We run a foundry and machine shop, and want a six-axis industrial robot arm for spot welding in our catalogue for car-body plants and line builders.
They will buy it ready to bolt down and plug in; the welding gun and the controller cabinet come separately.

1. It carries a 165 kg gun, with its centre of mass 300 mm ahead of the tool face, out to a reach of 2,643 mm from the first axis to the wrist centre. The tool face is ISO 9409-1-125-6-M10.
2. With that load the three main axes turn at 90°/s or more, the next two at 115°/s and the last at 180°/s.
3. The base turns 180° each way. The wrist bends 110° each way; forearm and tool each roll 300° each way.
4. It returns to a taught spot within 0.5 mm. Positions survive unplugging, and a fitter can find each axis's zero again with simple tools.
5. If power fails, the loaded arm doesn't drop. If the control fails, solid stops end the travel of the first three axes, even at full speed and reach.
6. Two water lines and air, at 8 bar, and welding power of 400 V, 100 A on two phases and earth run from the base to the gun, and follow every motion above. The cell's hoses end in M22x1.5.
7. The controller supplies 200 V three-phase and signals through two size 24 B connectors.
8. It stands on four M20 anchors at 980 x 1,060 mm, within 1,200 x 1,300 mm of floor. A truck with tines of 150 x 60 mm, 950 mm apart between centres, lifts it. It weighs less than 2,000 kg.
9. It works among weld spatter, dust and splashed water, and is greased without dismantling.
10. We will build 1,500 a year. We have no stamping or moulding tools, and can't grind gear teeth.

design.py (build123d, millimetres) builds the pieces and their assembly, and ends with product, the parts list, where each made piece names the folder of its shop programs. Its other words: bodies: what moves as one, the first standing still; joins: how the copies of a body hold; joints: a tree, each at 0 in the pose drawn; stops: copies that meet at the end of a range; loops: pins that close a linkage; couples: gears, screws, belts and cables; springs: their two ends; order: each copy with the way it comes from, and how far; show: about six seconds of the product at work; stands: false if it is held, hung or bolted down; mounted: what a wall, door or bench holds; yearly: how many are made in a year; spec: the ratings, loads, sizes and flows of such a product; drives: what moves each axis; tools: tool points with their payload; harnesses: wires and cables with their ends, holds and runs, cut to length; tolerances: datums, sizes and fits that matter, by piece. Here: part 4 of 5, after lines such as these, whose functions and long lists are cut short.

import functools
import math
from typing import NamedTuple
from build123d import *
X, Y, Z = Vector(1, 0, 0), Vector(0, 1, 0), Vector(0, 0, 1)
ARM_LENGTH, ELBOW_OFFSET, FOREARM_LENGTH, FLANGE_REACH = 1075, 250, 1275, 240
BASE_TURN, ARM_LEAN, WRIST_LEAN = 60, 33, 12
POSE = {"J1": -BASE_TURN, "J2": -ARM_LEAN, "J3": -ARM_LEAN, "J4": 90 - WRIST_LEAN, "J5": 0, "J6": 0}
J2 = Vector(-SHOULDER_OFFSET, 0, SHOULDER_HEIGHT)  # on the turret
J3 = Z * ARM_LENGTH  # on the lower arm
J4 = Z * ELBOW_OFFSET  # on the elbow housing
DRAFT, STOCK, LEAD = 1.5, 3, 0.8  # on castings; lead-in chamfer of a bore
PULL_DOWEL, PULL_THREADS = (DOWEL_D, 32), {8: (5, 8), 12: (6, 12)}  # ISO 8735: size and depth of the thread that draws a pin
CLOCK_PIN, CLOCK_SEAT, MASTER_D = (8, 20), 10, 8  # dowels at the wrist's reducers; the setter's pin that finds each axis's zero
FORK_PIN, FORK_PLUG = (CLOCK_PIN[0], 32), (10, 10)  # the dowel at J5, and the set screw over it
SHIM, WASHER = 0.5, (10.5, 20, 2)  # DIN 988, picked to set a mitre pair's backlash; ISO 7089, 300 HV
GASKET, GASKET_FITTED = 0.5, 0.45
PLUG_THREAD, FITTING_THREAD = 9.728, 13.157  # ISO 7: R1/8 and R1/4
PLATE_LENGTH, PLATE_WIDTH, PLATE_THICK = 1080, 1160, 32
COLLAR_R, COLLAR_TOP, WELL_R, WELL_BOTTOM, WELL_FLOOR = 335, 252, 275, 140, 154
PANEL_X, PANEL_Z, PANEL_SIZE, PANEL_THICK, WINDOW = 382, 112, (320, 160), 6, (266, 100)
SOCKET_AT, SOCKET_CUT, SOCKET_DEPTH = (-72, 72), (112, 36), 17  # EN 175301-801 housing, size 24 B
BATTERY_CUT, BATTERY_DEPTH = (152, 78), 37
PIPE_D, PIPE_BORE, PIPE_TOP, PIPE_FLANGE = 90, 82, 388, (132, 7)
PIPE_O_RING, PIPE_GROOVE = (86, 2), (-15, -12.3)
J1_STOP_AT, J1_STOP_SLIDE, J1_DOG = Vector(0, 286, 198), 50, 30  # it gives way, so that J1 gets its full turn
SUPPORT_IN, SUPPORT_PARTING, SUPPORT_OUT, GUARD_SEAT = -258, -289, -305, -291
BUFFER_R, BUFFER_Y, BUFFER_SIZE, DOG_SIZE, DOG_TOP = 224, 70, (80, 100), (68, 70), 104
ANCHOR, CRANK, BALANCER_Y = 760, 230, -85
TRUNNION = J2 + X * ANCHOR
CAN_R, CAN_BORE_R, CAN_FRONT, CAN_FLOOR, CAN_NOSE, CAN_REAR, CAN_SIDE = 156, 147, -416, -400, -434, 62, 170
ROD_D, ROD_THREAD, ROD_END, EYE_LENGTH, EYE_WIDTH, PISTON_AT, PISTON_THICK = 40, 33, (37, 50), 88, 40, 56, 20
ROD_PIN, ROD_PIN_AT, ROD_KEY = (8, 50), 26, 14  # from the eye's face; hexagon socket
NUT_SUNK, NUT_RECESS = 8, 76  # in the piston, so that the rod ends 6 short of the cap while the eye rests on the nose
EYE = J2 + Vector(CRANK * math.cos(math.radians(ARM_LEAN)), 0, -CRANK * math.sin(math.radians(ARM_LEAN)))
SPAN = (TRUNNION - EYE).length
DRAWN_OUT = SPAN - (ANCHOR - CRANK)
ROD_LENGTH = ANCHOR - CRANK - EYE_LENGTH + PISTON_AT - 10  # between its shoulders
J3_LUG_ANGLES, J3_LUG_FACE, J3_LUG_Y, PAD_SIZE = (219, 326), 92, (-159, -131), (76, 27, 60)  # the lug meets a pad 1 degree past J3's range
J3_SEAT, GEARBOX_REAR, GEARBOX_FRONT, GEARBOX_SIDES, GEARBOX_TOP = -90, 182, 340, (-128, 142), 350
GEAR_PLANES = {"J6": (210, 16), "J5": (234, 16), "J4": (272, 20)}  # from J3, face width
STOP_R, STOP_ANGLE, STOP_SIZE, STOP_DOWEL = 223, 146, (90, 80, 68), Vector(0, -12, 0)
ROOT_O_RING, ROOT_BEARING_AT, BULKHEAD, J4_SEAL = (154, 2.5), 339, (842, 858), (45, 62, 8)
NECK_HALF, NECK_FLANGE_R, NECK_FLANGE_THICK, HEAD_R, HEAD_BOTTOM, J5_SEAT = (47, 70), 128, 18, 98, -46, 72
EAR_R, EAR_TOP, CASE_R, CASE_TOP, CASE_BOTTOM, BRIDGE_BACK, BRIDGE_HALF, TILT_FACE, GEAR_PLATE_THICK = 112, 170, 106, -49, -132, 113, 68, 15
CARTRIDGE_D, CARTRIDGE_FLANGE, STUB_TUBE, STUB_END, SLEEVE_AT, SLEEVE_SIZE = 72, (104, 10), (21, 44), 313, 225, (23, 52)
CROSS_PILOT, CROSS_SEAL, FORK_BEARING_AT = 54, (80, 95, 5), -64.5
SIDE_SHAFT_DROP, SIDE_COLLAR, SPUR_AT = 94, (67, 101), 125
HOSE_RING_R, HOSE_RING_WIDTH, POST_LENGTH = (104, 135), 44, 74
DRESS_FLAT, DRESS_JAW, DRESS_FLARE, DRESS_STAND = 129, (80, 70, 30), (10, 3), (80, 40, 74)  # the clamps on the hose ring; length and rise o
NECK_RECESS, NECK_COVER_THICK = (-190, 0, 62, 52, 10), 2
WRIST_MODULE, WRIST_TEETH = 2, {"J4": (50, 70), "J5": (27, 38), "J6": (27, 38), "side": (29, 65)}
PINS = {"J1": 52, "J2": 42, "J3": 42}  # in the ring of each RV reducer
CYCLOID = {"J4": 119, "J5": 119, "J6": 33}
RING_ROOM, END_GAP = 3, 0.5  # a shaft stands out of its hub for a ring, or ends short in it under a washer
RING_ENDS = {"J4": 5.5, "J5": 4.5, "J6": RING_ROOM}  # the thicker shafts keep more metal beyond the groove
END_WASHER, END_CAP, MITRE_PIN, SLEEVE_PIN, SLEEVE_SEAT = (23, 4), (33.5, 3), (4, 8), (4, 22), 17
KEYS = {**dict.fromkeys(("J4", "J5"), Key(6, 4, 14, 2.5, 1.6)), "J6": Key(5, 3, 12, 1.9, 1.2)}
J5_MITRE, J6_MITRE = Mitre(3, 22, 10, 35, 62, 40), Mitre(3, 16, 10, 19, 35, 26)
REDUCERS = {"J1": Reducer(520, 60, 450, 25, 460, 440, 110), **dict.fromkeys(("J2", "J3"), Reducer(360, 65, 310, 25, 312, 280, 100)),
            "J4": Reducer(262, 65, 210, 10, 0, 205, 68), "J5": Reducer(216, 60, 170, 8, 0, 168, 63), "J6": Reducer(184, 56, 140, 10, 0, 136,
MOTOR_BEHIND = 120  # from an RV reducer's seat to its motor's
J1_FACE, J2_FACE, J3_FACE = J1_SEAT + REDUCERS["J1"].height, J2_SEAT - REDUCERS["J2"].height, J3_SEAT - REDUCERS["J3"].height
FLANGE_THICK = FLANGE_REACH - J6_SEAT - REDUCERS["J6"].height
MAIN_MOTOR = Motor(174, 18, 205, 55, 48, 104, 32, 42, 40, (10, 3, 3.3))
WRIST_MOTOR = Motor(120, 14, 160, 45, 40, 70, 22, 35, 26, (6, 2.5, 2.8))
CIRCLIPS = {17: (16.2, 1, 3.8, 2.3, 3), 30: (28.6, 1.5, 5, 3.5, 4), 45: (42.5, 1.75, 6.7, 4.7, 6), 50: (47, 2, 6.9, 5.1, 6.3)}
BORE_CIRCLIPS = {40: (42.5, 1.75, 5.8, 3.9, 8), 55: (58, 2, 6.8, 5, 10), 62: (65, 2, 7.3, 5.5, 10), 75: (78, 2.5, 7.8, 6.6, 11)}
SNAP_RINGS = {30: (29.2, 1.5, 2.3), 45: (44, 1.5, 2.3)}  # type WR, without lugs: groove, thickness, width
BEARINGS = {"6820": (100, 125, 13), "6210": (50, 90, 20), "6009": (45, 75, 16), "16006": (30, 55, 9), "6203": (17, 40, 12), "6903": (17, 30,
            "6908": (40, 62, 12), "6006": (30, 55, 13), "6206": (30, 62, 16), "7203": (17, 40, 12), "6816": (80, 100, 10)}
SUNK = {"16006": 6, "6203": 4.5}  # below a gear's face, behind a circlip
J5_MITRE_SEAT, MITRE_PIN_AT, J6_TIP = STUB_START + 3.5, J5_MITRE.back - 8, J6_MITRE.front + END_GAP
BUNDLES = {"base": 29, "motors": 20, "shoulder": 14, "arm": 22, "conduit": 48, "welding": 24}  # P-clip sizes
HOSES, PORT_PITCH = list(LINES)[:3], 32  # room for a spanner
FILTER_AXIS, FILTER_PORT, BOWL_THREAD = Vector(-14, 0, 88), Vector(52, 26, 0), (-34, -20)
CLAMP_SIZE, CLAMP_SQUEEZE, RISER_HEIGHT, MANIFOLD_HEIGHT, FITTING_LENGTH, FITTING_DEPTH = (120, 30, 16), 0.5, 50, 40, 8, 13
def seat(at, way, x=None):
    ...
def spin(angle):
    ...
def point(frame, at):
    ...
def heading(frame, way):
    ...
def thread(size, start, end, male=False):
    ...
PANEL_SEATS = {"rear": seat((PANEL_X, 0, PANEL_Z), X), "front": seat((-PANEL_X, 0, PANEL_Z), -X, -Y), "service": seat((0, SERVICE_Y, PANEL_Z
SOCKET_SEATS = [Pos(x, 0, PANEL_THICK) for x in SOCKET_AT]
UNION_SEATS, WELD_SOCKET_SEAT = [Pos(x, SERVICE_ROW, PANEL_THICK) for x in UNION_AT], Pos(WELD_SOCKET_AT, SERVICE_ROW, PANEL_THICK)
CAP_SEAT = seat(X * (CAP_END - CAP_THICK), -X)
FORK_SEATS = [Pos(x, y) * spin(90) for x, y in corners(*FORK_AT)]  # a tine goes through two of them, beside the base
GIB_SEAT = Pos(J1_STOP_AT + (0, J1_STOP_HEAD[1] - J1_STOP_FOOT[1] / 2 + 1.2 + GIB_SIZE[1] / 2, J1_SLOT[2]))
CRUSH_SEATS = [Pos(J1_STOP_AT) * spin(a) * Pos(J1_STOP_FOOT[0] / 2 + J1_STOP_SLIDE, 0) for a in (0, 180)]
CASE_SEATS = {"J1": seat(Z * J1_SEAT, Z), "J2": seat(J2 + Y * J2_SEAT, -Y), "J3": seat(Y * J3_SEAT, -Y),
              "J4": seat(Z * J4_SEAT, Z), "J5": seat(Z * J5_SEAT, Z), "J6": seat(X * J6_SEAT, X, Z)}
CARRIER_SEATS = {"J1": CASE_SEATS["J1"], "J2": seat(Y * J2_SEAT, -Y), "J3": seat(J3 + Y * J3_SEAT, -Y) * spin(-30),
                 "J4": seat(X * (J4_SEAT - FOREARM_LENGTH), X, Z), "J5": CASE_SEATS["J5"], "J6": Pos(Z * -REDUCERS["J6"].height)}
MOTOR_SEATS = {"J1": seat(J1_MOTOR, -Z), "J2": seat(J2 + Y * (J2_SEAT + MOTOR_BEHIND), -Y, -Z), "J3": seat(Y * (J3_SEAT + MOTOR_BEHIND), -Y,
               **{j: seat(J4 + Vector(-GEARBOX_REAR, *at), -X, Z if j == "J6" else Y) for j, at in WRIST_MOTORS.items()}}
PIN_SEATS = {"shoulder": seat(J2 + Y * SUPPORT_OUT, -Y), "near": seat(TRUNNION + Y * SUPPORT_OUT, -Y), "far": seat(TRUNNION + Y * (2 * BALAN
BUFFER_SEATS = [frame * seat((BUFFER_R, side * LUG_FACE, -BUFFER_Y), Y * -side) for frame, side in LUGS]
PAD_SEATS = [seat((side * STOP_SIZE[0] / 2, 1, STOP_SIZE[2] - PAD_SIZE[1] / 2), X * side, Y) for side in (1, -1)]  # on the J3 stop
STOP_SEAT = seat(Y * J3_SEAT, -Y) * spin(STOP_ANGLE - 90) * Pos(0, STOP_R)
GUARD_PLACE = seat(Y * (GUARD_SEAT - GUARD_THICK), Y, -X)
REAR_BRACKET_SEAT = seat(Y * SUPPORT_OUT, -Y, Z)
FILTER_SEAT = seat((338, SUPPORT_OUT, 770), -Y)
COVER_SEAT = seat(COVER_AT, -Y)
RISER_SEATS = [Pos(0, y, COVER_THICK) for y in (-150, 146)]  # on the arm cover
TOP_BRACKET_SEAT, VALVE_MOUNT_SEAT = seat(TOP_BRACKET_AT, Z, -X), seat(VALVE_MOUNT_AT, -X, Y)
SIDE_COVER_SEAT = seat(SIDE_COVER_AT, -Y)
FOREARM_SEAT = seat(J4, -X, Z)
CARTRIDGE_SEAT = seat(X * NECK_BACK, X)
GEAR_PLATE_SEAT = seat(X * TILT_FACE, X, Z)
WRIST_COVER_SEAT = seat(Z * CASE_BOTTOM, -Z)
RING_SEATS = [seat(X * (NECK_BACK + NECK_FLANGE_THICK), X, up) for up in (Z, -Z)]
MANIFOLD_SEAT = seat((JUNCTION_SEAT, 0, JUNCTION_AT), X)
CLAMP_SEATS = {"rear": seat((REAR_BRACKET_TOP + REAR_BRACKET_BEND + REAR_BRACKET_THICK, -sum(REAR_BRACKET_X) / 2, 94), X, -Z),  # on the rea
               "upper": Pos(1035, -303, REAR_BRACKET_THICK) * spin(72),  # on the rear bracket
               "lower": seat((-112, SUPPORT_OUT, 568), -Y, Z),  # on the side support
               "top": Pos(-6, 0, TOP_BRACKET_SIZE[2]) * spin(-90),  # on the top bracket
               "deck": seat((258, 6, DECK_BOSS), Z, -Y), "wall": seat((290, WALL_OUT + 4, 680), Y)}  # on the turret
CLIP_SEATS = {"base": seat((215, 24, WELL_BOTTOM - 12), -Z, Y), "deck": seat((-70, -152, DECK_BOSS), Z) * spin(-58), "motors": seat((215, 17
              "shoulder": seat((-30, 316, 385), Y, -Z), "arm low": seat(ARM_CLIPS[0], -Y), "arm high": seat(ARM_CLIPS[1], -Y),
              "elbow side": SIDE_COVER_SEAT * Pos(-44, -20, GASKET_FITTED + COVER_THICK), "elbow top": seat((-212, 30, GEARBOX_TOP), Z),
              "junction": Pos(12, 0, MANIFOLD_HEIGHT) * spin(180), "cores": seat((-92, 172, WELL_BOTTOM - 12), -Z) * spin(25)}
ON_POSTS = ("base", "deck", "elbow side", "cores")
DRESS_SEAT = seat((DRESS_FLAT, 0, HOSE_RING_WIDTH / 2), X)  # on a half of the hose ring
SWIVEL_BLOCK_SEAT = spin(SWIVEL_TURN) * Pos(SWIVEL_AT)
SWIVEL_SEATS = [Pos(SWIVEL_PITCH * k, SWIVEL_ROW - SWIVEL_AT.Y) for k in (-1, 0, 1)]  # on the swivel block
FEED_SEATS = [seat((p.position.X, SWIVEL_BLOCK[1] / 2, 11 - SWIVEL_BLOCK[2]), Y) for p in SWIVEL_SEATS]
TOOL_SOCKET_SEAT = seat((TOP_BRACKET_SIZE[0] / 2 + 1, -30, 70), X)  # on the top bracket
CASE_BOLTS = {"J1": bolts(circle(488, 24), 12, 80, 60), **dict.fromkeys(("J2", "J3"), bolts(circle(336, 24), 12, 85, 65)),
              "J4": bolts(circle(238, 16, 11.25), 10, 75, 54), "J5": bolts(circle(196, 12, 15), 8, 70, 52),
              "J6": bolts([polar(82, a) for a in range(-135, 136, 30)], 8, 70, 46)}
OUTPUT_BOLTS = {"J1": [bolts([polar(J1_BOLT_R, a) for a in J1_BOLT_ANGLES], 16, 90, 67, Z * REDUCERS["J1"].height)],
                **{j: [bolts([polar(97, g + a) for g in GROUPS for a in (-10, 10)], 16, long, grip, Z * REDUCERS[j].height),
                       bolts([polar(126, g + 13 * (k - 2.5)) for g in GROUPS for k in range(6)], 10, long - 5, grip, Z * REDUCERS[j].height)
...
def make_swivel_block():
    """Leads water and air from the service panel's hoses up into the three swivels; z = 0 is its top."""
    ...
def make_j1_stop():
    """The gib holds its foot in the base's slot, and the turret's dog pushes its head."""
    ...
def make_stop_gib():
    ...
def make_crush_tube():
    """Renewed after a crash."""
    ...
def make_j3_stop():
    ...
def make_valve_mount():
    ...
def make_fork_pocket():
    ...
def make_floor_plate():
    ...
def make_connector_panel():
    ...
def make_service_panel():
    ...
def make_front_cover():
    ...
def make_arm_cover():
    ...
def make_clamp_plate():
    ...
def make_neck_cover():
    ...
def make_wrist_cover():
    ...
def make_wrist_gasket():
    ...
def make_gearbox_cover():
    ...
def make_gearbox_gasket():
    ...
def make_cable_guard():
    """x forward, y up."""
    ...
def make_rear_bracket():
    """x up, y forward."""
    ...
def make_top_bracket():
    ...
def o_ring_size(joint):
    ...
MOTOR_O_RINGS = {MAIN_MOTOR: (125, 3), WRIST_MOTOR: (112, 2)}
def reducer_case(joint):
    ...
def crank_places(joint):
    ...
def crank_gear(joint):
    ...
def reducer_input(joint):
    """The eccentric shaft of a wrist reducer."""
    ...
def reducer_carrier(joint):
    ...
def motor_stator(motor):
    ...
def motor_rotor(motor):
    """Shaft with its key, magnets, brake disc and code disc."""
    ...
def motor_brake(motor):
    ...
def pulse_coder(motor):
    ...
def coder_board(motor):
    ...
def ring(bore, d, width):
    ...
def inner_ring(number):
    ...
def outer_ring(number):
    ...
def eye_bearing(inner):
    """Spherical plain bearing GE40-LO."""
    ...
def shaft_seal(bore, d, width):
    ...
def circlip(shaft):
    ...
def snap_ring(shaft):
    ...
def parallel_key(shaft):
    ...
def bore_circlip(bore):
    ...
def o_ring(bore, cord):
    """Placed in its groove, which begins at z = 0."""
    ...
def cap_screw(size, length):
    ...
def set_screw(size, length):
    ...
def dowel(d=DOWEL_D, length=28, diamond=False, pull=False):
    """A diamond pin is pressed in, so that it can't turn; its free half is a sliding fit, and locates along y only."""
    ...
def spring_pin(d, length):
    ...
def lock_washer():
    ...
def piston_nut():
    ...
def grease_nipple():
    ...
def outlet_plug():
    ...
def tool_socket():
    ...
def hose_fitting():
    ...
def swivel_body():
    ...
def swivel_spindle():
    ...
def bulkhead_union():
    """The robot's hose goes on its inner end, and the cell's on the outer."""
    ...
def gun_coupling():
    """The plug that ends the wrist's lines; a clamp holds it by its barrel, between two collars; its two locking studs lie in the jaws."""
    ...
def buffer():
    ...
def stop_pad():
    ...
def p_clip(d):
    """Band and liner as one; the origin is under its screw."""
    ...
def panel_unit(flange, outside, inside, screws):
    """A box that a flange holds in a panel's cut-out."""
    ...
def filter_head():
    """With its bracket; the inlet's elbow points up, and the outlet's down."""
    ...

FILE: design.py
def filter_bowl():
    low, high = BOWL_THREAD
    with BuildPart() as bowl:
        add(round_body([(0, -150), (9, -150), (9, -128), (40, -126, 16), (38, low), (28, low), (28, high - 2), (0, high - 2)], FILTER_AXIS, Y))
    return bowl.part


# ================================================================ The links, as they stand

TURRET = Pos(Z * PLATE_THICK)
BASE = TURRET * spin(BASE_TURN)
ARM = TURRET * Pos(J2) * Rot(0, ARM_LEAN, 0)
ELBOW = ARM * Pos(J3) * Rot(0, POSE["J3"], 0)
FOREARM = ELBOW * FOREARM_SEAT
WRIST = ELBOW * Pos(J4 - X * FOREARM_LENGTH) * Rot(WRIST_LEAN, 0, 0) * spin(180)
FLANGE = WRIST * seat(X * (FLANGE_REACH - FLANGE_THICK), X, Z)
BALANCER = TURRET * Pos(TRUNNION + Y * BALANCER_Y) * Rot(0, -math.degrees(math.asin((TRUNNION - EYE).Z / SPAN)), 0)
NEST = WRIST * seat(X * -FOREARM_LENGTH, X, Z)  # the three drive shafts, z forward from J3
SIDE = WRIST * Pos(Z * -SIDE_SHAFT_DROP)
CENTRE_GEAR = TURRET * Pos(Z * (J1_FACE + 25))

CASES = {j: frame * CASE_SEATS[j] for j, frame in zip(REDUCERS, (BASE, TURRET, ELBOW, FOREARM, WRIST, WRIST))}
CARRIERS = {j: frame * CARRIER_SEATS[j] for j, frame in zip(REDUCERS, (TURRET, ARM, ARM, WRIST, WRIST, FLANGE))}
MOTORS = {j: (TURRET if j in ("J1", "J2") else ELBOW) * place for j, place in MOTOR_SEATS.items()}
MAIN_PLACES, WRIST_PLACES = [MOTORS[j] for j in PINS], [MOTORS[j] for j in CYCLOID]

MAIN_ROTORS = [MOTORS["J1"], *(CARRIERS[j] * Pos(Z * -MOTOR_BEHIND) for j in ("J2", "J3"))]
BUFFERS, PADS = [TURRET * p for p in BUFFER_SEATS], [ELBOW * STOP_SEAT * p for p in PAD_SEATS]
PANELS = {name: BASE * place for name, place in PANEL_SEATS.items()}
REAR_BRACKET, TOP_BRACKET, COVER = TURRET * REAR_BRACKET_SEAT, ELBOW * TOP_BRACKET_SEAT, ARM * COVER_SEAT
RISERS, DECK_RISER = [COVER * place for place in RISER_SEATS], TURRET * CLAMP_SEATS["deck"]
CLAMPS = {"rear": REAR_BRACKET * CLAMP_SEATS["rear"], "upper": REAR_BRACKET * CLAMP_SEATS["upper"], "lower": TURRET * CLAMP_SEATS["lower"],
          "arm low": RISERS[0] * Pos(Z * RISER_HEIGHT), "arm high": RISERS[1] * Pos(Z * RISER_HEIGHT), "top": TOP_BRACKET * CLAMP_SEATS["top"],
          "deck": DECK_RISER * Pos(Z * RISER_HEIGHT), "wall": TURRET * CLAMP_SEATS["wall"]}
JUNCTION, UNIONS, WELD_SOCKET = FOREARM * MANIFOLD_SEAT, [PANELS["service"] * p for p in UNION_SEATS], PANELS["service"] * WELD_SOCKET_SEAT
CLIPS = {name: frame * CLIP_SEATS[name] for name, frame in zip(CLIP_SEATS, (BASE, TURRET, TURRET, TURRET, ARM, ARM, ELBOW, ELBOW, JUNCTION, BASE))}
POSTS = {name: CLIPS[name] for name in ON_POSTS}
FLAT_CLIPS = [name for name in CLIPS if name not in POSTS]
CLIPS |= {name: place * Pos(Z * POST_LENGTH) for name, place in POSTS.items()}
STAND, PLUG_CLAMP = (WRIST * p * DRESS_SEAT for p in RING_SEATS)
DRESS_CLAMP, SWIVELS = STAND * Pos(Z * DRESS_STAND[2]), {name: BASE * SWIVEL_BLOCK_SEAT * p for name, p in zip(HOSES, SWIVEL_SEATS)}
FITTINGS = [*(JUNCTION * port_seat(name, way) for way in (-Y, Y) for name in HOSES), *(BASE * SWIVEL_BLOCK_SEAT * p for p in FEED_SEATS)]
GUN_COUPLING = seat(point(PLUG_CLAMP, Z * PLUG_CLAMP_SCREWS.grip / 2), heading(WRIST, X), heading(WRIST, Z))
UNDER_COVER, ON_GASKET = Pos(Z * (GASKET_FITTED - GASKET) / 2), Pos(Z * GASKET_FITTED)
CROSS_TURN = spin(180 / J6_MITRE.teeth)
STUBS = WRIST * seat((0, 0, 0), -X, Z)
J5_MITRES = [WRIST * seat((0, 0, 0), X, Z), WRIST * spin(180 / J5_MITRE.teeth) * Rot(180, 0, 0)]
J6_MITRES = [WRIST * seat((0, 0, 0), X, Z), WRIST * CROSS_TURN, SIDE * CROSS_TURN * Rot(180, 0, 0), SIDE * seat((0, 0, 0), -X, Z)]
SIDE_PINION, J6_INPUT_GEAR = SIDE * seat(X * (SPUR_AT + 17), -X, Z), WRIST * seat(X * (SPUR_AT + 1), X, Z)
SHAFT_PLACES = {shaft: NEST * Pos(Z * start) for shaft, (start, _) in SHAFT_STATIONS.items()}
RINGED_ENDS, RING_PLACE = [SHAFT_PLACES["J6"], SIDE_PINION, J6_INPUT_GEAR], seat(Z * RING_ROOM, -Z)  # of the 17 shafts; a ring on such an end
ELBOW_BEARINGS = {number: NEST * Pos(Z * at) for number, at in SHAFT_BEARINGS.values()}
BEARING_PLACES = {
    "6820": [CENTRE_GEAR * Pos(Z * z) for z in (-68, 26)],
    "6210": [MOTORS["J1"] * Pos(Z * 56)],
    "6009": [ELBOW_BEARINGS["6009"]],
    "16006": [ELBOW_BEARINGS["16006"]],
    "6203": [ELBOW_BEARINGS["6203"]],
    "6903": [WRIST * seat(X * -J5_MITRE.front, -X)],
    "6803": [WRIST * seat(X * -SLEEVE_AT, X)],
    "6908": [WRIST * seat(X * -STUB_END, X)],
    "6006": [WRIST * seat(X * -J5_MITRE.back, -X), SIDE * seat(X * SIDE_COLLAR[0], -X)],
    "6206": [SIDE * seat(X * SIDE_COLLAR[1], X)],
    "7203": [WRIST * seat(Z * -J6_MITRE.back, -Z), SIDE * Pos(Z * J6_MITRE.back)],  # back to back
    "6816": [WRIST * Pos(Z * FORK_BEARING_AT)]}
CLOCK_PLACES = [CARRIERS["J4"] * Pos(CLOCKS["J4"] - Z * CLOCK_SEAT) * spin(90), CARRIERS["J6"] * seat(CLOCKS["J6"] + Z * CLOCK_SEAT, -Z) * spin(90),
                WRIST * GEAR_PLATE_SEAT * Pos(J6_CASE_CLOCK - Z * CLOCK_SEAT)]
FORK_DOWEL = CARRIERS["J5"] * seat(CLOCKS["J5"] + Z * (FORK_PIN[1] - CLOCK_SEAT), -Z) * spin(90)  # its thread looks outward: it is drawn before the fork slides off


def before(number, k=1):
    """The place of a circlip at a bearing's first face."""
    return BEARING_PLACES[number][k - 1] * Rot(180, 0, 0)


def behind(number, k=1):
    return BEARING_PLACES[number][k - 1] * Pos(Z * BEARINGS[number][2])


def in_mesh(joint):
    """A wrist motor's rotor, turned so that its pinion meshes with the shaft's gear."""
    pinion, gear = WRIST_TEETH[joint]
    at = point(NEST.inverse(), MOTORS[joint].position)
    toward = math.degrees(math.atan2(at.Y, at.X))
    return NEST * Pos(at) * spin(toward + 180 + 180 / pinion + toward * gear / pinion)


def jaws(*names):
    return [CLAMPS[name] * half for name in names for half in (Pos(), Pos(Z * 2 * CLAMP_SIZE[2]) * Rot(180, 0, 0))]


SCREWS = {  # pattern, and the frames that it stands in
    "Fork bolt": (FORK_BOLTS, *(BASE * p for p in FORK_SEATS)), "Foot bolt": (FOOT_BOLTS, BASE), "Panel screw": (PANEL_SCREWS, *PANELS.values()),
    "Socket screw": (SOCKET_SCREWS, *(PANELS["rear"] * p for p in SOCKET_SEATS)), "Battery box screw": (BATTERY_SCREWS, PANELS["front"] * Pos(Z * PANEL_THICK)),
    "Earth screw": (EARTH_SCREW, PANELS["rear"]), "Pipe screw": (PIPE_SCREWS, BASE * Pos(Z * WELL_FLOOR)), "Centre wheel screw": (WHEEL_SCREWS, CENTRE_GEAR),
    **{f"{j} case bolt": (CASE_BOLTS[j], CASES[j]) for j in REDUCERS},
    **{f"{j} {name}": (screws, CARRIERS[j]) for j in REDUCERS for name, screws in zip(("output bolt", "outer bolt"), OUTPUT_BOLTS[j])},
    "Main motor bolt": (MOTOR_BOLTS[MAIN_MOTOR], *MAIN_PLACES), "Wrist motor bolt": (MOTOR_BOLTS[WRIST_MOTOR], *WRIST_PLACES),
    "Main draw bolt": (DRAW_BOLTS[MAIN_MOTOR], *MAIN_PLACES), "Wrist draw bolt": (DRAW_BOLTS[WRIST_MOTOR], *WRIST_PLACES),
    "Support bolt": (SUPPORT_BOLTS, TURRET), "Blanking screw": (BLANKING_SCREWS, TURRET), "Shoulder pin screw": (PIN_SCREWS["shoulder"], TURRET * PIN_SEATS["shoulder"]),
    "Trunnion screw": (PIN_SCREWS["trunnion"], TURRET * PIN_SEATS["far"], TURRET * PIN_SEATS["near"]), "Buffer bolt": (PAD_BOLTS, *PADS),
    "Stop bolt": (STOP_BOLTS, ELBOW * STOP_SEAT), "Guard screw": (GUARD_SCREWS, TURRET * GUARD_PLACE), "Rear bracket screw": (REAR_BRACKET_SCREWS, REAR_BRACKET),
    "Filter screw": (FILTER_SCREWS, TURRET * FILTER_SEAT), "Arm cover screw": (COVER_SCREWS, COVER), "Cap screw": (CAP_SCREWS[0], *(BALANCER * Rot(a, 0, 0) for a in (0, 90, 180, 270))),
    "Forearm bolt": (ROOT_BOLTS, FOREARM), "Top bracket screw": (TOP_BRACKET_SCREWS, TOP_BRACKET), "Gear plate screw": (GEAR_PLATE_SCREWS, WRIST * GEAR_PLATE_SEAT),
    "Wrist cover screw": (WRIST_COVER_SCREWS, WRIST * WRIST_COVER_SEAT), "Ring screw": (RING_SCREWS, *(WRIST * p for p in RING_SEATS)), "Post screw": (POST_SCREW, *POSTS.values()),
    "Clamp screw": (CLAMP_SCREWS, *(CLAMPS[n] for n in ("rear", "upper", "lower", "top", "wall"))), "Deck clamp screw": (DECK_SCREWS, DECK_RISER), "Riser screw": (RISER_SCREWS, *RISERS),
    "Junction screw": (MANIFOLD_SCREWS, JUNCTION), "Clip screw": (CLIP_SCREW, *(CLIPS[n] for n in FLAT_CLIPS)),
    "Valve mount screw": (VALVE_MOUNT_SCREWS, ELBOW * VALVE_MOUNT_SEAT),
    "Gearbox cover screw": (SIDE_COVER_SCREWS, ELBOW * SIDE_COVER_SEAT), "Tool socket screw": (TOOL_SOCKET_SCREWS, TOP_BRACKET * TOOL_SOCKET_SEAT),
    "Welding socket screw": (WELD_SOCKET_SCREWS, WELD_SOCKET), "Gib bolt": (GIB_BOLTS, BASE * GIB_SEAT), "Crush tube screw": (CRUSH_SCREW, *(BASE * p for p in CRUSH_SEATS)),
    "Cartridge screw": (CARTRIDGE_SCREWS, WRIST * CARTRIDGE_SEAT), "Cross cartridge screw": (CROSS_SCREWS, WRIST), "Crank pin screw": (CRANK_SCREWS, ARM * CRANK_PIN_SEAT),
    "Swivel block screw": (SWIVEL_SCREWS, BASE * SWIVEL_BLOCK_SEAT), "Dress clamp screw": (DRESS_SCREWS, STAND), "Plug clamp screw": (PLUG_CLAMP_SCREWS, PLUG_CLAMP),
    "End screw": (END_SCREW, *(p * Pos(Z * -J6_TIP) for p in J6_MITRES)), "End cap screw": (END_CAP_SCREW, CARRIERS["J5"])}
WASHED = [name for name, (pattern, *_) in SCREWS.items() if pattern.washer]  # their heads bear on aluminium


def screwed(name):
    pattern, *frames = SCREWS[name]
    return [place * cap_screw(pattern.size, pattern.length) for place in pattern.places(*frames)]


def washers():
    return [place * Pos(Z * -WASHER[2]) * ring(*WASHER) for name in WASHED for place in SCREWS[name][0].places(SCREWS[name][1])]


def each(piece, places):
    return [place * piece for place in places]


if __name__ == "__main__":
    assembly = Compound(children=[
        spin(BASE_TURN) * make_floor_plate(),  # Floor plate-1
        *each(make_fork_pocket(), [BASE * p for p in FORK_SEATS]),  # Fork pocket
        BASE * make_base(),  # Base-1
        BASE * Pos(J1_STOP_AT) * make_j1_stop(),  # J1 stop-1
        BASE * GIB_SEAT * make_stop_gib(),  # Stop gib-1
        *each(make_crush_tube(), [BASE * p for p in CRUSH_SEATS]),  # Crush tube
        PANELS["service"] * make_service_panel(),  # Service panel-1
        *each(bulkhead_union(), UNIONS),  # Bulkhead union
        WELD_SOCKET * panel_unit((92, 44), (60, 34, 29), SOCKET_DEPTH, WELD_SOCKET_SCREWS),  # Welding socket-1
        PANELS["rear"] * make_connector_panel(),  # Connector panel-1
        PANELS["front"] * make_front_cover(),  # Front cover-1
        *each(panel_unit((140, 43), (110, 34, 29), SOCKET_DEPTH, SOCKET_SCREWS), [PANELS["rear"] * p for p in SOCKET_SEATS]),  # Base socket
        PANELS["front"] * Pos(Z * PANEL_THICK) * panel_unit((184, 88), (150, 76, 9), BATTERY_DEPTH, BATTERY_SCREWS),  # Battery box-1
        BASE * Pos(Z * WELL_FLOOR) * make_cable_pipe(),  # Cable pipe-1
        BASE * Pos(Z * (WELL_FLOOR + PIPE_GROOVE[0] + 0.5)) * o_ring(*PIPE_O_RING),  # Pipe O-ring-1
        CASES["J1"] * reducer_case("J1"),  # J1 reducer case-1
        CARRIERS["J1"] * reducer_carrier("J1"),  # J1 reducer carrier-1
        *each(crank_gear("J1"), [CARRIERS["J1"] * p for p in crank_places("J1")]),  # J1 crank gear
        CENTRE_GEAR * make_centre_pinion(),  # Centre pinion-1
        CENTRE_GEAR * spin(90) * make_centre_wheel(),  # Centre wheel-1
        MOTORS["J1"] * make_j1_input_gear(),  # J1 input gear-1
        MOTORS["J1"] * Pos(Z * 54) * circlip(50),  # Input gear circlip-1
        TURRET * make_turret(),  # Turret-1
        TURRET * seat(Z * 382, -Z) * shaft_seal(PIPE_D, PIPE_D + 20, 10),  # Pipe seal-1
        TURRET * make_side_support(),  # Side support-1
        TURRET * seat(SUPPORT_DOWELS[0] + Y * 14, -Y) * dowel(),  # Support dowel-1
        TURRET * seat(SUPPORT_DOWELS[1] + Y * 14, -Y) * dowel(diamond=True),  # Diamond pin-1
        TURRET * PIN_SEATS["shoulder"] * make_shoulder_pin(),  # Shoulder pin-1
        *each(dowel(*PULL_DOWEL, pull=True), [TURRET * PIN_SEATS["shoulder"] * seat(p + Z * PIN_FLANGE_THICK, -Z) for p in SHOULDER_DOWELS]),  # Shoulder dowel
        *each(make_trunnion_pin(), [TURRET * PIN_SEATS[side] for side in ("far", "near")]),  # Trunnion pin
        TURRET * PIN_SEATS["shoulder"] * Pos(CRANK, 0) * make_access_plug(),  # Access plug-1
        TURRET * GUARD_PLACE * make_cable_guard(),  # Cable guard-1
        *each(buffer(), BUFFERS),  # Stop buffer
        *each(stop_pad(), PADS),  # Stop pad
        CASES["J2"] * reducer_case("J2"),  # J2 reducer case-1
        CARRIERS["J2"] * reducer_carrier("J2"),  # J2 reducer carrier-1
        *each(crank_gear("J2"), [CARRIERS["J2"] * p for p in crank_places("J2")]),  # J2 crank gear
        *each(make_input_gear(), MAIN_ROTORS[1:]),  # Input gear
        ARM * make_lower_arm(),  # Lower arm-1
        ARM * seat(Y * (SUPPORT_IN + STOCK), Y) * ring(50, 58, 24),  # Needle bearing-1
        COVER * make_arm_cover(),  # Arm cover-1
        ARM * CRANK_PIN_SEAT * make_crank_pin(),  # Crank pin-1
        BALANCER * make_balancer_can(),  # Balancer can-1
        BALANCER * CAP_SEAT * make_balancer_cap(),  # Balancer cap-1
        *each(ring(ROD_D, 44, 40), [BALANCER * seat(X * (CAN_NOSE + x), X) for x in (1, 54)]),  # Rod bush
        *each(ring(40, 44, 20), [BALANCER * seat(way * -CAN_SIDE, way) for way in (-Y, Y)]),  # Trunnion bush
        BALANCER * seat(X * CAN_FLOOR, X) * make_outer_spring(),  # Outer spring-1
        BALANCER * seat(X * CAN_FLOOR, X) * make_middle_spring(),  # Middle spring-1
        BALANCER * seat(X * CAN_FLOOR, X) * make_inner_spring(),  # Inner spring-1
        BALANCER * seat(X * (EYE_LENGTH - SPAN), X) * make_balancer_rod(),  # Balancer rod-1
        BALANCER * seat(X * (PISTON_AT - DRAWN_OUT), X) * make_piston(),  # Piston-1
        BALANCER * seat(X * (PISTON_AT - DRAWN_OUT + PISTON_THICK - NUT_SUNK), X) * piston_nut(),  # Piston nut-1
        BALANCER * seat(X * -SPAN, -Y) * make_rod_eye(),  # Rod eye-1
        BALANCER * seat(X * (EYE_LENGTH - ROD_PIN_AT - SPAN), -Y) * spring_pin(*ROD_PIN),  # Rod pin-1
        BALANCER * seat(X * -SPAN, -Y) * eye_bearing(False),  # Eye bearing outer-1
        BALANCER * seat(X * -SPAN, -Y) * eye_bearing(True),  # Eye bearing inner-1
        CASES["J3"] * reducer_case("J3"),  # J3 reducer case-1
        CARRIERS["J3"] * reducer_carrier("J3"),  # J3 reducer carrier-1
        *each(crank_gear("J3"), [CARRIERS["J3"] * p for p in crank_places("J3")]),  # J3 crank gear
        ELBOW * make_elbow_housing(),  # Elbow housing-1
        ELBOW * STOP_SEAT * make_j3_stop(),  # J3 stop-1
        ELBOW * STOP_SEAT * Pos(STOP_DOWEL - Z * 14) * dowel(),  # Stop dowel-1
        ELBOW * SIDE_COVER_SEAT * UNDER_COVER * make_gearbox_gasket(),  # Gearbox gasket-1
        ELBOW * SIDE_COVER_SEAT * ON_GASKET * make_gearbox_cover(),  # Gearbox cover-1
        in_mesh("J4") * make_j4_pinion(),  # J4 pinion-1
        in_mesh("J5") * make_j5_pinion(),  # J5 pinion-1
        in_mesh("J6") * make_j6_pinion(),  # J6 pinion-1
        NEST * Pos(Z * GEAR_PLANES["J4"][0]) * make_j4_gear(),  # J4 gear-1
        NEST * Pos(Z * GEAR_PLANES["J5"][0]) * make_j5_gear(),  # J5 gear-1
        NEST * Pos(Z * GEAR_PLANES["J6"][0]) * make_j6_gear(),  # J6 gear-1
        SHAFT_PLACES["J4"] * make_j4_shaft(),  # J4 shaft-1
        SHAFT_PLACES["J5"] * make_j5_shaft(),  # J5 shaft-1
        SHAFT_PLACES["J6"] * make_j6_shaft(),  # J6 shaft-1
        *each(parallel_key("J5"), [*(SHAFT_PLACES[j] * key_place(j, RING_ENDS[j], 1) for j in ("J4", "J5")), *(p * key_place("J5", -J5_MITRE_SEAT, -1) for p in J5_MITRES)]),  # Wide key
        *each(parallel_key("J6"), [*(p * key_place("J6", -J6_TIP, -1) for p in J6_MITRES), *(p * key_place("J6", RING_ROOM, 1) for p in RINGED_ENDS)]),  # Narrow key
        SHAFT_PLACES["J4"] * seat(Z * RING_ENDS["J4"], -Z) * snap_ring(45),  # Snap ring 45-1
        SHAFT_PLACES["J5"] * seat(Z * RING_ENDS["J5"], -Z) * snap_ring(30),  # Snap ring 30-1
        FOREARM * Pos(Z * (BULKHEAD[1] - J4_SEAL[2])) * shaft_seal(*J4_SEAL),  # J4 shaft seal-1
        FOREARM * seat(Z * GEARBOX_FRONT, -Z) * o_ring(*ROOT_O_RING),  # Forearm O-ring-1
        FOREARM * make_forearm(),  # Forearm-1
        CASES["J4"] * reducer_case("J4"),  # J4 reducer case-1
        CARRIERS["J4"] * reducer_carrier("J4"),  # J4 reducer carrier-1
        CARRIERS["J4"] * reducer_input("J4"),  # J4 reducer input-1
        WRIST * make_wrist_body(),  # Wrist body-1
        WRIST * CARTRIDGE_SEAT * make_bearing_cartridge(),  # Bearing cartridge-1
        STUBS * make_j5_stub_shaft(),  # J5 stub shaft-1
        STUBS * seat(((MITRE_PIN[1] - J5_MITRE.hub) / 2 + 0.5, 0, MITRE_PIN_AT), X) * spring_pin(*MITRE_PIN),  # Mitre pin-1
        STUBS * make_j6_stub_shaft(),  # J6 stub shaft-1
        STUBS * Pos(Z * SLEEVE_AT) * make_j6_sleeve(),  # J6 sleeve-1
        STUBS * seat(Z * (SLEEVE_AT + SLEEVE_SEAT / 2), X) * spring_pin(*SLEEVE_PIN),  # Sleeve pin-1
        WRIST * make_cross_cartridge(),  # Cross cartridge-1
        WRIST * Pos(Z * J5_MITRE.back) * ring(30.1, 42, SHIM),  # J5 mitre shim-1
        behind("6903") * ring(22, 29.9, SHIM),  # J6 mitre shim-1
        SIDE * seat(X * J6_MITRE.back, X) * ring(17.1, 24, SHIM),  # Side mitre shim-1
        *each(dowel(*CLOCK_PIN, diamond=True), CLOCK_PLACES),  # Wrist dowel
        FORK_DOWEL * dowel(*FORK_PIN, diamond=True, pull=True),  # Wrist pull dowel-1
        FORK_DOWEL * seat(Z * -FORK_PLUG[1], -Z) * set_screw(*FORK_PLUG),  # Dowel plug-1
        *each(make_j5_mitre_gear(), J5_MITRES),  # J5 mitre gear
        WRIST * Pos(Z * J5_MITRE.front) * make_end_cap(),  # End cap-1
        CASES["J5"] * reducer_case("J5"),  # J5 reducer case-1
        CARRIERS["J5"] * reducer_carrier("J5"),  # J5 reducer carrier-1
        CARRIERS["J5"] * spin(180 / J5_MITRE.teeth) * reducer_input("J5"),  # J5 reducer input-1
        WRIST * make_tilting_housing(),  # Tilting housing-1
        WRIST * Pos(Z * EAR_TOP) * make_centring_plug(),  # Centring plug-1
        *each(make_j6_mitre_gear(), J6_MITRES),  # J6 mitre gear
        *each(make_end_washer(), [p * Pos(Z * -J6_MITRE.front) for p in J6_MITRES]),  # End washer
        SIDE * CROSS_TURN * make_cross_shaft(),  # Cross shaft-1
        WRIST * seat(Z * CASE_TOP, -Z) * shaft_seal(*CROSS_SEAL),  # Cross shaft seal-1
        SIDE * seat((0, 0, 0), X, Z) * make_side_shaft(),  # Side shaft-1
        *each(bore_circlip(40), [before("7203", 2), before("6203")]),  # Bore circlip 40
        *each(bore_circlip(55), [before("6006"), before("16006")]),  # Bore circlip 55
        behind("6206") * bore_circlip(62),  # Bore circlip 62-1
        before("6009") * bore_circlip(75),  # Bore circlip 75-1
        *each(circlip(17), [behind("6203"), *(p * RING_PLACE for p in RINGED_ENDS)]),  # Shaft circlip 17
        *each(circlip(30), [behind("16006"), behind("6206")]),  # Shaft circlip 30
        behind("6009") * circlip(45),  # Shaft circlip 45-1
        SIDE_PINION * make_side_pinion(),  # Side pinion-1

        J6_INPUT_GEAR * make_j6_input_gear(),  # J6 input gear-1
        WRIST * GEAR_PLATE_SEAT * make_gear_plate(),  # Gear plate-1
        WRIST * WRIST_COVER_SEAT * UNDER_COVER * make_wrist_gasket(),  # Wrist gasket-1
        WRIST * WRIST_COVER_SEAT * ON_GASKET * make_wrist_cover(),  # Wrist cover-1
        CASES["J6"] * reducer_case("J6"),  # J6 reducer case-1
        CARRIERS["J6"] * reducer_carrier("J6"),  # J6 reducer carrier-1
        CARRIERS["J6"] * reducer_input("J6"),  # J6 reducer input-1
        FLANGE * make_tool_flange(),  # Tool flange-1
        *each(motor_stator(MAIN_MOTOR), MAIN_PLACES),  # Main motor stator
        *each(motor_rotor(MAIN_MOTOR), MAIN_ROTORS),  # Main motor rotor
        *each(motor_brake(MAIN_MOTOR), MAIN_PLACES),  # Main motor brake
        *each(pulse_coder(MAIN_MOTOR), MAIN_PLACES),  # Main motor encoder
        *each(coder_board(MAIN_MOTOR), MAIN_PLACES),  # Main motor encoder board
        *each(motor_stator(WRIST_MOTOR), WRIST_PLACES),  # Wrist motor stator
        *each(motor_rotor(WRIST_MOTOR), map(in_mesh, CYCLOID)),  # Wrist motor rotor
        *each(motor_brake(WRIST_MOTOR), WRIST_PLACES),  # Wrist motor brake
        *each(pulse_coder(WRIST_MOTOR), WRIST_PLACES),  # Wrist motor encoder
        *each(coder_board(WRIST_MOTOR), WRIST_PLACES),  # Wrist motor encoder board
        *each(o_ring(*MOTOR_O_RINGS[MAIN_MOTOR]), [p * Rot(180, 0, 0) for p in MAIN_PLACES]),  # Main motor O-ring
        *each(o_ring(*MOTOR_O_RINGS[WRIST_MOTOR]), [p * Rot(180, 0, 0) for p in WRIST_PLACES]),  # Wrist motor O-ring
        CASES["J1"] * o_ring(*o_ring_size("J1")),  # J1 O-ring-1
        CASES["J2"] * o_ring(*o_ring_size("J2")),  # J2 O-ring-1
        CASES["J3"] * o_ring(*o_ring_size("J3")),  # J3 O-ring-1
        CASES["J4"] * o_ring(*o_ring_size("J4")),  # J4 O-ring-1
        CASES["J5"] * o_ring(*o_ring_size("J5")),  # J5 O-ring-1
        CASES["J6"] * o_ring(*o_ring_size("J6")),  # J6 O-ring-1
        *each(inner_ring("6820"), BEARING_PLACES["6820"]),  # Bearing 6820 inner
        *each(outer_ring("6820"), BEARING_PLACES["6820"]),  # Bearing 6820 outer
        *each(inner_ring("6210"), BEARING_PLACES["6210"]),  # Bearing 6210 inner
        *each(outer_ring("6210"), BEARING_PLACES["6210"]),  # Bearing 6210 outer
        *each(inner_ring("6009"), BEARING_PLACES["6009"]),  # Bearing 6009 inner
        *each(outer_ring("6009"), BEARING_PLACES["6009"]),  # Bearing 6009 outer
        *each(inner_ring("6006"), BEARING_PLACES["6006"]),  # Bearing 6006 inner
        *each(outer_ring("6006"), BEARING_PLACES["6006"]),  # Bearing 6006 outer
        *each(inner_ring("16006"), BEARING_PLACES["16006"]),  # Bearing 16006 inner
        *each(outer_ring("16006"), BEARING_PLACES["16006"]),  # Bearing 16006 outer
        *each(inner_ring("6203"), BEARING_PLACES["6203"]),  # Bearing 6203 inner
        *each(outer_ring("6203"), BEARING_PLACES["6203"]),  # Bearing 6203 outer
        *each(inner_ring("6903"), BEARING_PLACES["6903"]),  # Bearing 6903 inner
        *each(outer_ring("6903"), BEARING_PLACES["6903"]),  # Bearing 6903 outer
        *each(inner_ring("6803"), BEARING_PLACES["6803"]),  # Bearing 6803 inner
        *each(outer_ring("6803"), BEARING_PLACES["6803"]),  # Bearing 6803 outer
        *each(inner_ring("6908"), BEARING_PLACES["6908"]),  # Bearing 6908 inner
        *each(outer_ring("6908"), BEARING_PLACES["6908"]),  # Bearing 6908 outer
        *each(inner_ring("6206"), BEARING_PLACES["6206"]),  # Bearing 6206 inner
        *each(outer_ring("6206"), BEARING_PLACES["6206"]),  # Bearing 6206 outer
        *each(inner_ring("7203"), BEARING_PLACES["7203"]),  # Bearing 7203 inner
        *each(outer_ring("7203"), BEARING_PLACES["7203"]),  # Bearing 7203 outer
        *each(inner_ring("6816"), BEARING_PLACES["6816"]),  # Bearing 6816 inner
        *each(outer_ring("6816"), BEARING_PLACES["6816"]),  # Bearing 6816 outer
        *each(grease_nipple(), [*(frame * NIPPLES[j] for j, frame in zip(NIPPLES, (TURRET, TURRET, ELBOW, ELBOW, FOREARM, WRIST, WRIST))), ARM * CRANK_PIN_SEAT * Pos(CRANK_NIPPLE)]),  # Grease nipple
        *each(outlet_plug(), [frame * OUTLETS[j] for j, frame in zip(OUTLETS, (BASE, TURRET, ELBOW, ELBOW, FOREARM, WRIST, WRIST))]),  # Grease outlet plug
        CLIPS["base"] * p_clip(BUNDLES["base"]),  # Base clip-1
        CLIPS["motors"] * p_clip(BUNDLES["motors"]),  # Motor cable clip-1
        CLIPS["shoulder"] * p_clip(BUNDLES["shoulder"]),  # Shoulder cable clip-1
        *each(p_clip(BUNDLES["arm"]), [CLIPS[n] for n in ("deck", "arm low", "elbow top")]),  # Harness clip
        REAR_BRACKET * make_rear_bracket(),  # Rear bracket-1
        ELBOW * VALVE_MOUNT_SEAT * make_valve_mount(),  # Valve mount-1
        TOP_BRACKET * make_top_bracket(),  # Top bracket-1
        TOP_BRACKET * TOOL_SOCKET_SEAT * tool_socket(),  # Tool socket-1
        *each(make_clamp_riser(), [*RISERS, DECK_RISER]),  # Clamp riser
        *each(make_hose_clamp(), jaws("rear", "lower", "arm high", "deck", "wall")),  # Yellow hose clamp
        *each(make_hose_clamp(), jaws("upper", "top")),  # Black hose clamp
        *each(make_hose_clamp(), jaws("arm low")),  # Bright hose clamp
        JUNCTION * make_junction_block(),  # Junction block-1
        *each(p_clip(BUNDLES["welding"]), [CLIPS["junction"], CLIPS["cores"]]),  # Welding cable clip
        *each(hose_fitting(), FITTINGS),  # Hose fitting
        BASE * Pos(Z * PIPE_TOP) * make_pipe_liner(),  # Pipe liner-1
        BASE * SWIVEL_BLOCK_SEAT * make_swivel_block(),  # Swivel block-1
        *each(swivel_body(), SWIVELS.values()),  # Swivel body
        *each(swivel_spindle(), SWIVELS.values()),  # Swivel spindle
        STAND * make_dress_stand(),  # Dress stand-1
        *each(make_dress_clamp(), [DRESS_CLAMP, STAND * seat(Z * DRESS_SCREWS.grip, -Z), PLUG_CLAMP, PLUG_CLAMP * seat(Z * PLUG_CLAMP_SCREWS.grip, -Z)]),  # Dress clamp
        CLAMPS["arm low"] * Pos(Z * 2 * CLAMP_SIZE[2]) * make_clamp_plate(),  # Bright clamp plate-1
        CLAMPS["arm high"] * Pos(Z * 2 * CLAMP_SIZE[2]) * make_clamp_plate(),  # Yellow clamp plate-1
        WRIST * seat((NECK_RECESS[0], NECK_HALF[0] - 3, 0), Y) * make_neck_cover(),  # Neck cover-1
        *each(make_hose_ring(), [WRIST * p for p in RING_SEATS]),  # Hose ring
        *each(make_clip_post(), POSTS.values()),  # Clip post
        *each(p_clip(BUNDLES["conduit"]), [CLIPS[n] for n in ("arm high", "elbow side")]),  # Conduit clip
        GUN_COUPLING * gun_coupling(),  # Gun coupling-1
        TURRET * FILTER_SEAT * filter_head(),  # Air filter head-1
        TURRET * FILTER_SEAT * filter_bowl(),  # Air filter bowl-1
        *screwed("Fork bolt"),  # Fork bolt
        *screwed("Foot bolt"),  # Foot bolt
        *screwed("Panel screw"),  # Panel screw
        *screwed("Socket screw"),  # Socket screw
        *screwed("Battery box screw"),  # Battery box screw
        EARTH_SCREW.places(PANELS["rear"])[0] * lock_washer(),  # Earth lock washer-1
        *screwed("Earth screw"),  # Earth screw
        *screwed("Pipe screw"),  # Pipe screw
        *screwed("Centre wheel screw"),  # Centre wheel screw
        *screwed("J1 case bolt"),  # J1 case bolt
        *screwed("J2 case bolt"),  # J2 case bolt
        *screwed("J3 case bolt"),  # J3 case bolt
        *screwed("J4 case bolt"),  # J4 case bolt
        *screwed("J5 case bolt"),  # J5 case bolt
        *screwed("J6 case bolt"),  # J6 case bolt
        *screwed("J1 output bolt"),  # J1 output bolt
        *screwed("J2 output bolt"),  # J2 output bolt
        *screwed("J2 outer bolt"),  # J2 outer bolt
        *screwed("J3 output bolt"),  # J3 output bolt
        *screwed("J3 outer bolt"),  # J3 outer bolt
        *screwed("J4 output bolt"),  # J4 output bolt
        *screwed("J5 output bolt"),  # J5 output bolt
        *screwed("J6 output bolt"),  # J6 output bolt
        *screwed("Main motor bolt"),  # Main motor bolt
        *screwed("Wrist motor bolt"),  # Wrist motor bolt
        *screwed("Main draw bolt"),  # Main draw bolt
        *screwed("Wrist draw bolt"),  # Wrist draw bolt
        *screwed("Support bolt"),  # Support bolt
        *screwed("Blanking screw"),  # Blanking screw
        *screwed("Shoulder pin screw"),  # Shoulder pin screw
        *screwed("Trunnion screw"),  # Trunnion screw
        *screwed("Buffer bolt"),  # Buffer bolt
        *screwed("Stop bolt"),  # Stop bolt
        *screwed("Guard screw"),  # Guard screw
        *screwed("Rear bracket screw"),  # Rear bracket screw
        *screwed("Filter screw"),  # Filter screw
        *screwed("Arm cover screw"),  # Arm cover screw
        *screwed("Cap screw"),  # Cap screw
        *screwed("Forearm bolt"),  # Forearm bolt
        *screwed("Valve mount screw"),  # Valve mount screw
        *screwed("Top bracket screw"),  # Top bracket screw
        *screwed("Gear plate screw"),  # Gear plate screw
        *screwed("Wrist cover screw"),  # Wrist cover screw
        *screwed("Ring screw"),  # Ring screw
        *screwed("Post screw"),  # Post screw
        *screwed("Clamp screw"),  # Clamp screw
        *screwed("Deck clamp screw"),  # Deck clamp screw
        *screwed("Riser screw"),  # Riser screw
        *screwed("Junction screw"),  # Junction screw
        *screwed("Clip screw"),  # Clip screw
        *screwed("Gearbox cover screw"),  # Gearbox cover screw
        *screwed("Tool socket screw"),  # Tool socket screw
        *screwed("Welding socket screw"),  # Welding socket screw
        *screwed("Gib bolt"),  # Gib bolt
        *screwed("Crush tube screw"),  # Crush tube screw
        *screwed("Cartridge screw"),  # Cartridge screw
        *screwed("Cross cartridge screw"),  # Cross cartridge screw
        *screwed("Crank pin screw"),  # Crank pin screw
        *screwed("Swivel block screw"),  # Swivel block screw
        *screwed("Dress clamp screw"),  # Dress clamp screw
        *screwed("Plug clamp screw"),  # Plug clamp screw
        *screwed("End screw"),  # End screw
        *screwed("End cap screw"),  # End cap screw
        *washers(),  # Hardened washer
    ])


# ================================================================ Pieces

YELLOW, GREY, BLACK = "#dcc326 paint", "#2e3034 paint", "#18181a paint"
IRON, GEAR_STEEL, SHAFT_STEEL, MILD = "ductile iron", "case-hardening steel 16MnCr5", "alloy steel 42CrMo4", "mild steel S235"
ALUMINIUM, CAST_ALUMINIUM = "aluminium 6061-T6", "aluminium A356"
MADE = {
    (IRON, GREY): ["Base"],
    (IRON, YELLOW): ["Turret", "Side support", "Lower arm", "Balancer can", "Elbow housing"],
    (CAST_ALUMINIUM, YELLOW): ["Forearm", "Wrist body", "Tilting housing"],  # solution treated and aged to T6
    (GEAR_STEEL, "steel"): ["J1 input gear", "Input gear", "Centre pinion", "J4 pinion", "J5 pinion", "J6 pinion", "J4 gear", "J5 gear", "J6 gear", "Side pinion", "J6 input gear",
                            "J5 mitre gear", "J6 mitre gear"],
    (SHAFT_STEEL, "steel"): ["Centre wheel", "J4 shaft", "J5 shaft", "J6 shaft", "Cross shaft", "Side shaft", "J5 stub shaft", "J6 stub shaft", "J6 sleeve", "End washer", "End cap"],
    (GEAR_STEEL, "blackened steel"): ["Crank pin"],
    (SHAFT_STEEL, "chrome"): ["Balancer rod"],
    (GEAR_STEEL, BLACK): ["Shoulder pin", "Trunnion pin"],
    ("steel C45", "steel"): ["Bearing cartridge", "Cross cartridge", "Piston"],
    ("steel C45", "blackened steel"): ["Cable pipe", "J1 stop", "Stop gib", "Rod eye", "Tool flange"],
    ("steel C45", BLACK): ["Access plug"],
    ("steel C45", YELLOW): ["Centring plug"],
    ("spring steel", "blackened steel"): ["Outer spring", "Middle spring", "Inner spring"],  # 54SiCr6, ground at the ends, peened and preset
    ("card", "#6d6a58 plastic"): ["Gearbox gasket", "Wrist gasket"],  # oil-proof fibre gasket sheet
    (MILD, BLACK): ["Floor plate", "Fork pocket", "Clip post", "Crush tube", "Neck cover"],
    (MILD, GREY): ["Connector panel", "Service panel", "Front cover"],
    (MILD, YELLOW): ["Arm cover", "Gearbox cover", "Wrist cover", "Cable guard", "Rear bracket", "Top bracket", "Valve mount", "J3 stop", "Gear plate", "Yellow clamp plate"],
    ("steel DC01", YELLOW): ["Balancer cap"],
    (ALUMINIUM, YELLOW): ["Clamp riser", "Yellow hose clamp"],
    (ALUMINIUM, BLACK): ["Hose ring", "Black hose clamp", "Dress clamp", "Dress stand"],
    (ALUMINIUM, "#e8e6e2 paint"): ["Bright hose clamp"],
    ("brass C360", BLACK): ["Junction block"],
    ("brass C360", "brass"): ["Swivel block"],
    ("acetal (POM)", "white plastic"): ["Pipe liner"],
    (MILD, "#e8e6e2 paint"): ["Bright clamp plate"]}
PIECES = {name: {"folder": "_".join(word for word in name.lower().split() if word not in ("yellow", "black", "bright")), "material": material, "finish": finish}
          for (material, finish), names in MADE.items() for name in names}
PIECES["Balancer rod"]["threads"] = [thread(ROD_THREAD, Z * a, Z * b, True) for a, b in ((-ROD_END[0], -4), (ROD_LENGTH + 4, ROD_LENGTH + ROD_END[1]))]
PIECES["Rod eye"]["threads"] = [thread(ROD_THREAD, X * EYE_LENGTH, X * (EYE_LENGTH - ROD_END[0] - 3))]


def buy(name, what, material, finish, grams=None, **more):
    PIECES[name] = {"bought": what, "material": material, "finish": finish, **({"grams": grams} if grams else {}), **more}


for joint, what, kilos in (("J1", "hollow RV cycloidal reducer, 4900 N m, 52 pins", (42, 108, 1.5)), ("J2", "RV cycloidal reducer for the shoulder, 4700 N m, 42 pins", (20, 28.5, 1.5)),
                           ("J3", "RV cycloidal reducer for the elbow, 4700 N m, 42 pins", (20, 28.5, 1.5)), ("J4", "hollow cycloidal reducer 119:1, 1100 N m", (7, 9, 1)),
                           ("J5", "cycloidal reducer 119:1, 1000 N m", (5.5, 7, 0.5)), ("J6", "cycloidal reducer 33:1, 550 N m", (4, 4.2, 0.3))):
    what += ", with main bearings and lip seals"
    buy(f"{joint} reducer case", what, "steel", BLACK, 1000 * kilos[0])
    buy(f"{joint} reducer carrier", what, "steel", "steel", 1000 * kilos[1], threads=[t for screws in OUTPUT_BOLTS[joint] for t in screws.threads])
    buy(f"{joint} crank gear" if joint in PINS else f"{joint} reducer input", what, "steel", "steel", 1000 * kilos[2])
    buy(f"{joint} O-ring", "ORING {}x{}".format(*o_ring_size(joint)), "rubber NBR", "black rubber")
PIECES["J5 reducer input"]["threads"] = END_CAP_SCREW.threads
for kind, motor, what, kilos in (("Main", MAIN_MOTOR, "AC servo motor 200 V 5.5 kW, 30 N m at 36 A, 4000 rpm, with 35 N m brake, absolute encoder and thermal protector", (14, 6.5, 4, 0.45)),
                                 ("Wrist", WRIST_MOTOR, "AC servo motor 200 V 2 kW, 8 N m at 10 A, 4000 rpm, with 8 N m brake, absolute encoder and thermal protector", (7.5, 3, 2, 0.35))):
    buy(f"{kind} motor stator", what, "steel", BLACK, 1000 * kilos[0])
    buy(f"{kind} motor rotor", what, "steel", "steel", 1000 * kilos[1], threads=DRAW_BOLTS[motor].threads)
    buy(f"{kind} motor brake", what, "steel", BLACK, 1000 * kilos[2])
    buy(f"{kind} motor encoder", what, "PBT-GF30", "#b8232a plastic", 1000 * kilos[3])
    buy(f"{kind} motor encoder board", what, "FR4", "green plastic", 30)
    buy(f"{kind} motor O-ring", "ORING {}x{}".format(*MOTOR_O_RINGS[motor]), "rubber NBR", "black rubber")
for number, size in BEARINGS.items():  # those in the gears turn, and are tight, on both rings
    kind = "angular contact ball bearing 7203-B-2RS" if number == "7203" else f"ball bearing {number}{'-2RS' * (number in ('6009', '6203', '6903', '6803', '6908'))} C{4 if number in SUNK else 3}"
    for race in ("inner", "outer"):
        buy(f"Bearing {number} {race}", "{}, {} x {} x {}".format(kind, *size), "bearing steel 100Cr6", "steel")
for race in ("inner", "outer"):
    buy(f"Eye bearing {race}", "spherical plain bearing GE40-LO, 40 x 62 x 40", "bearing steel 100Cr6", "steel")
for name, (pattern, *_) in SCREWS.items():
    PIECES[name] = {"bought": f"ISO4762 M{pattern.size}x{pattern.length}", "finish": "blackened steel"}  # class 12.9, set with thread locker
for name, bundle in (("Base clip", "base"), ("Motor cable clip", "motors"), ("Shoulder cable clip", "shoulder"), ("Harness clip", "arm"), ("Conduit clip", "conduit"),
                     ("Welding cable clip", "welding")):
    buy(name, f"cushioned cable clamp DIN 3016, {BUNDLES[bundle]} mm, for M6", "zinc steel", "black rubber", 25)
buy("Needle bearing", "sealed drawn cup needle bearing HK5024-2RS, 50 x 58 x 24", "bearing steel 100Cr6", "steel", 90)
buy("Rod bush", "wrapped composite bush 40 x 44 x 40", "sintered bronze", "bronze", 79)  # both are steel-backed and lined with PTFE
buy("Trunnion bush", "wrapped composite bush 40 x 44 x 20", "sintered bronze", "bronze", 40)
for name, size in (("Pipe", PIPE_O_RING), ("Forearm", ROOT_O_RING)):
    buy(f"{name} O-ring", "ORING {}x{}".format(*size), "rubber NBR", "black rubber")
for name, size, grams in (("Pipe seal", (PIPE_D, PIPE_D + 20, 10), 68), ("Cross shaft seal", CROSS_SEAL, 24), ("J4 shaft seal", J4_SEAL, 22)):
    buy(name, "rotary shaft seal {} x {} x {}, type A, nbr".format(*size), "rubber NBR", "black rubber", grams)
for d, clip in CIRCLIPS.items():
    buy({50: "Input gear circlip"}.get(d, f"Shaft circlip {d}"), f"shaft circlip DIN 471 {d} x {clip[1]}, groove {clip[0]} x {groove_width(clip):g}",
        "spring steel", "blackened steel", flexible=True)
for d, clip in BORE_CIRCLIPS.items():
    buy(f"Bore circlip {d}", f"bore circlip DIN 472 {d} x {clip[1]}, groove {clip[0]} x {groove_width(clip):g}", "spring steel", "blackened steel", flexible=True)
for d, clip in SNAP_RINGS.items():
    buy(f"Snap ring {d}", f"shaft circlip without lugs WR {d} x {clip[1]}, groove {clip[0]} x {groove_width(clip):g}", "spring steel", "blackened steel", flexible=True)
for name, shaft in (("Wide key", "J5"), ("Narrow key", "J6")):
    buy(name, "low parallel key, form A, {} x {} x {}, to DIN 6885 part 3".format(*KEYS[shaft]), "steel C45", "steel")
for name, size in (("J5", "30 x 42"), ("J6", "22 x 30"), ("Side", "17 x 24")):
    buy(f"{name} mitre shim", f"shim ring {size} x {SHIM}, steel, DIN 988", "steel", "steel")
buy("Hardened washer", "ISO7089 M10", "steel", "blackened steel")
buy("Wrist dowel", "diamond locating pin {} p6 x {}, hardened and ground".format(*CLOCK_PIN), "steel", "steel")
buy("Wrist pull dowel", "diamond locating pin {} p6 x {} with an M5 pulling thread, hardened and ground".format(*FORK_PIN), "steel", "steel")
PIECES["Dowel plug"] = {"bought": "ISO4026 M{}x{}".format(*FORK_PLUG), "finish": "blackened steel"}
buy("Shoulder dowel", "hardened dowel pin with an M6 pulling thread, ISO 8735, {} m6 x {}".format(*PULL_DOWEL), "steel", "blackened steel")
for name, size in (("Rod pin", ROD_PIN), ("Mitre pin", MITRE_PIN), ("Sleeve pin", SLEEVE_PIN)):
    buy(name, "slotted spring pin ISO 8752 {} x {}, heavy duty".format(*size), "spring steel", "blackened steel")
buy("Earth lock washer", "toothed lock washer DIN 6797 A 6.4", "spring steel", "zinc steel")
for name in ("Support dowel", "Stop dowel"):
    buy(name, "ISO2338 12x28", "steel", "steel")
buy("Diamond pin", "diamond locating pin 12 p6 x 28, hardened and ground", "steel", "steel")
buy("Piston nut", "self-locking hexagon nut M33x2, 50 across flats", "steel", "zinc steel", threads=[thread(ROD_THREAD, Z * 0, Z * 26)])
buy("Grease nipple", "grease nipple M6, DIN 71412 A, straight", "zinc steel", "zinc steel", 3, threads=[thread(6, Z * -5.5, Z * 0, True)])
buy("Grease outlet plug", "taper screw plug DIN906 R1/8, steel, hexagon socket 5", "steel", "zinc steel", 3, threads=[thread(PLUG_THREAD, Z * -8, Z * 0, True)])
buy("Stop buffer", "polyurethane stop buffer {} x {}, 3 kJ, on a steel plate with an M16 stud".format(*BUFFER_SIZE), "TPU", "black rubber", 780,
    threads=[thread(BUFFER_STUD.size, Z * -BUFFER_STUD.length, Z * 0, True)])
buy("Stop pad", "polyurethane block buffer {} x {} x {}, on a steel plate".format(*PAD_SIZE), "TPU", "#dcc868 plastic", 200)
buy("Base socket", "heavy-duty bulkhead socket, size 24 B, 500 V", "aluminium", "grey paint", 520)  # modules of 12 contacts of 40 A and 25 of 16 A; an insert of 108
buy("Welding socket", "touch-proof welding power bulkhead socket, two phases and earth, 690 V, 135 A", "PA6-GF30", "black plastic", 220)
buy("Bulkhead union", "bulkhead hose union M22x1.5, 10 bar, with swivel nuts", "brass C360", "brass", 100, threads=[thread(22, Z * -FITTING_DEPTH, Z * 0, True)])
buy("Battery box", "panel battery box with four D cells, 6 V, 1 A fuse, lid outside, metal sleeves at its screws", "ABS", "#2c2d30 plastic", 750)
for part, material, finish, grams, short in (("head", "aluminium", "#9aa39c paint", 600, 0), ("bowl", "PC", "#1c5a3c plastic", 200, 2)):
    buy(f"Air filter {part}", "compressed air filter G1/2, 10 bar, with bracket and two swivel elbows", material, finish, grams,
        threads=[thread(56, FILTER_AXIS + Y * BOWL_THREAD[0], FILTER_AXIS + Y * (BOWL_THREAD[1] - short), bool(short))])
buy("Hose fitting", "brass swivel hose end R1/4, 10 bar, with thread sealant", "brass C360", "brass", 22, threads=[thread(FITTING_THREAD, Z * -FITTING_DEPTH, Z * 0, True)])
for part, grams, threads in (("body", 55, [thread(FITTING_THREAD, Z * -FITTING_DEPTH, Z * 0, True)]), ("spindle", 25, [])):
    buy(f"Swivel {part}", "ball-bearing hose swivel R1/4 for water and air, 10 bar, turning under pressure", "brass C360", "nickel", grams, threads=threads)
buy("Gun coupling", "multi-coupling plug, self-closing for two water lines and air, 10 bar, touch-proof for welding power, 400 V, 100 A", "aluminium", "black plastic", 240)
buy("Tool socket", "M17 flange feed-through socket, 8 contacts", "zinc", "nickel", 60)


# ================================================================ Bodies and order of assembly

BODIES, JOINS = {"base": []}, []


def put(copies, way, travel=0):
    """A step: copies names each one's body; way is where they come from, or a list of moves."""
    for copy, body in copies.items():
        if body:
            BODIES.setdefault(body, []).append(copy)
    return {"put": list(copies), **({"path": way} if isinstance(way, list) else {"from": way, "travel": travel})}


def press(copy, body, onto, way, travel):
    JOINS.append([copy, onto, "press"])
    return put({copy: body}, way, travel)


def snap(copy, body, onto, way, travel):
    JOINS.append([copy, onto, "snap"])
    return put({copy: body}, way, travel)


def group(name, steps, way, travel=0):
    return [{"group": name, "steps": steps}, put({"@" + name: None}, way, travel)]


def fasten(name, body, *frames, then=()):
    """The screws of one name, in those of its frames that are numbered; then is their further way out."""
    pattern, *places = SCREWS[name]
    frames, count = frames or range(1, len(places) + 1), len(pattern.points)
    way, travel = heading(places[frames[0] - 1], pattern.way), pattern.length + 2
    return put({f"{name}-{(f - 1) * count + k + 1}": body for f in frames for k in range(count)}, [way * travel, *then] if then else way, travel)
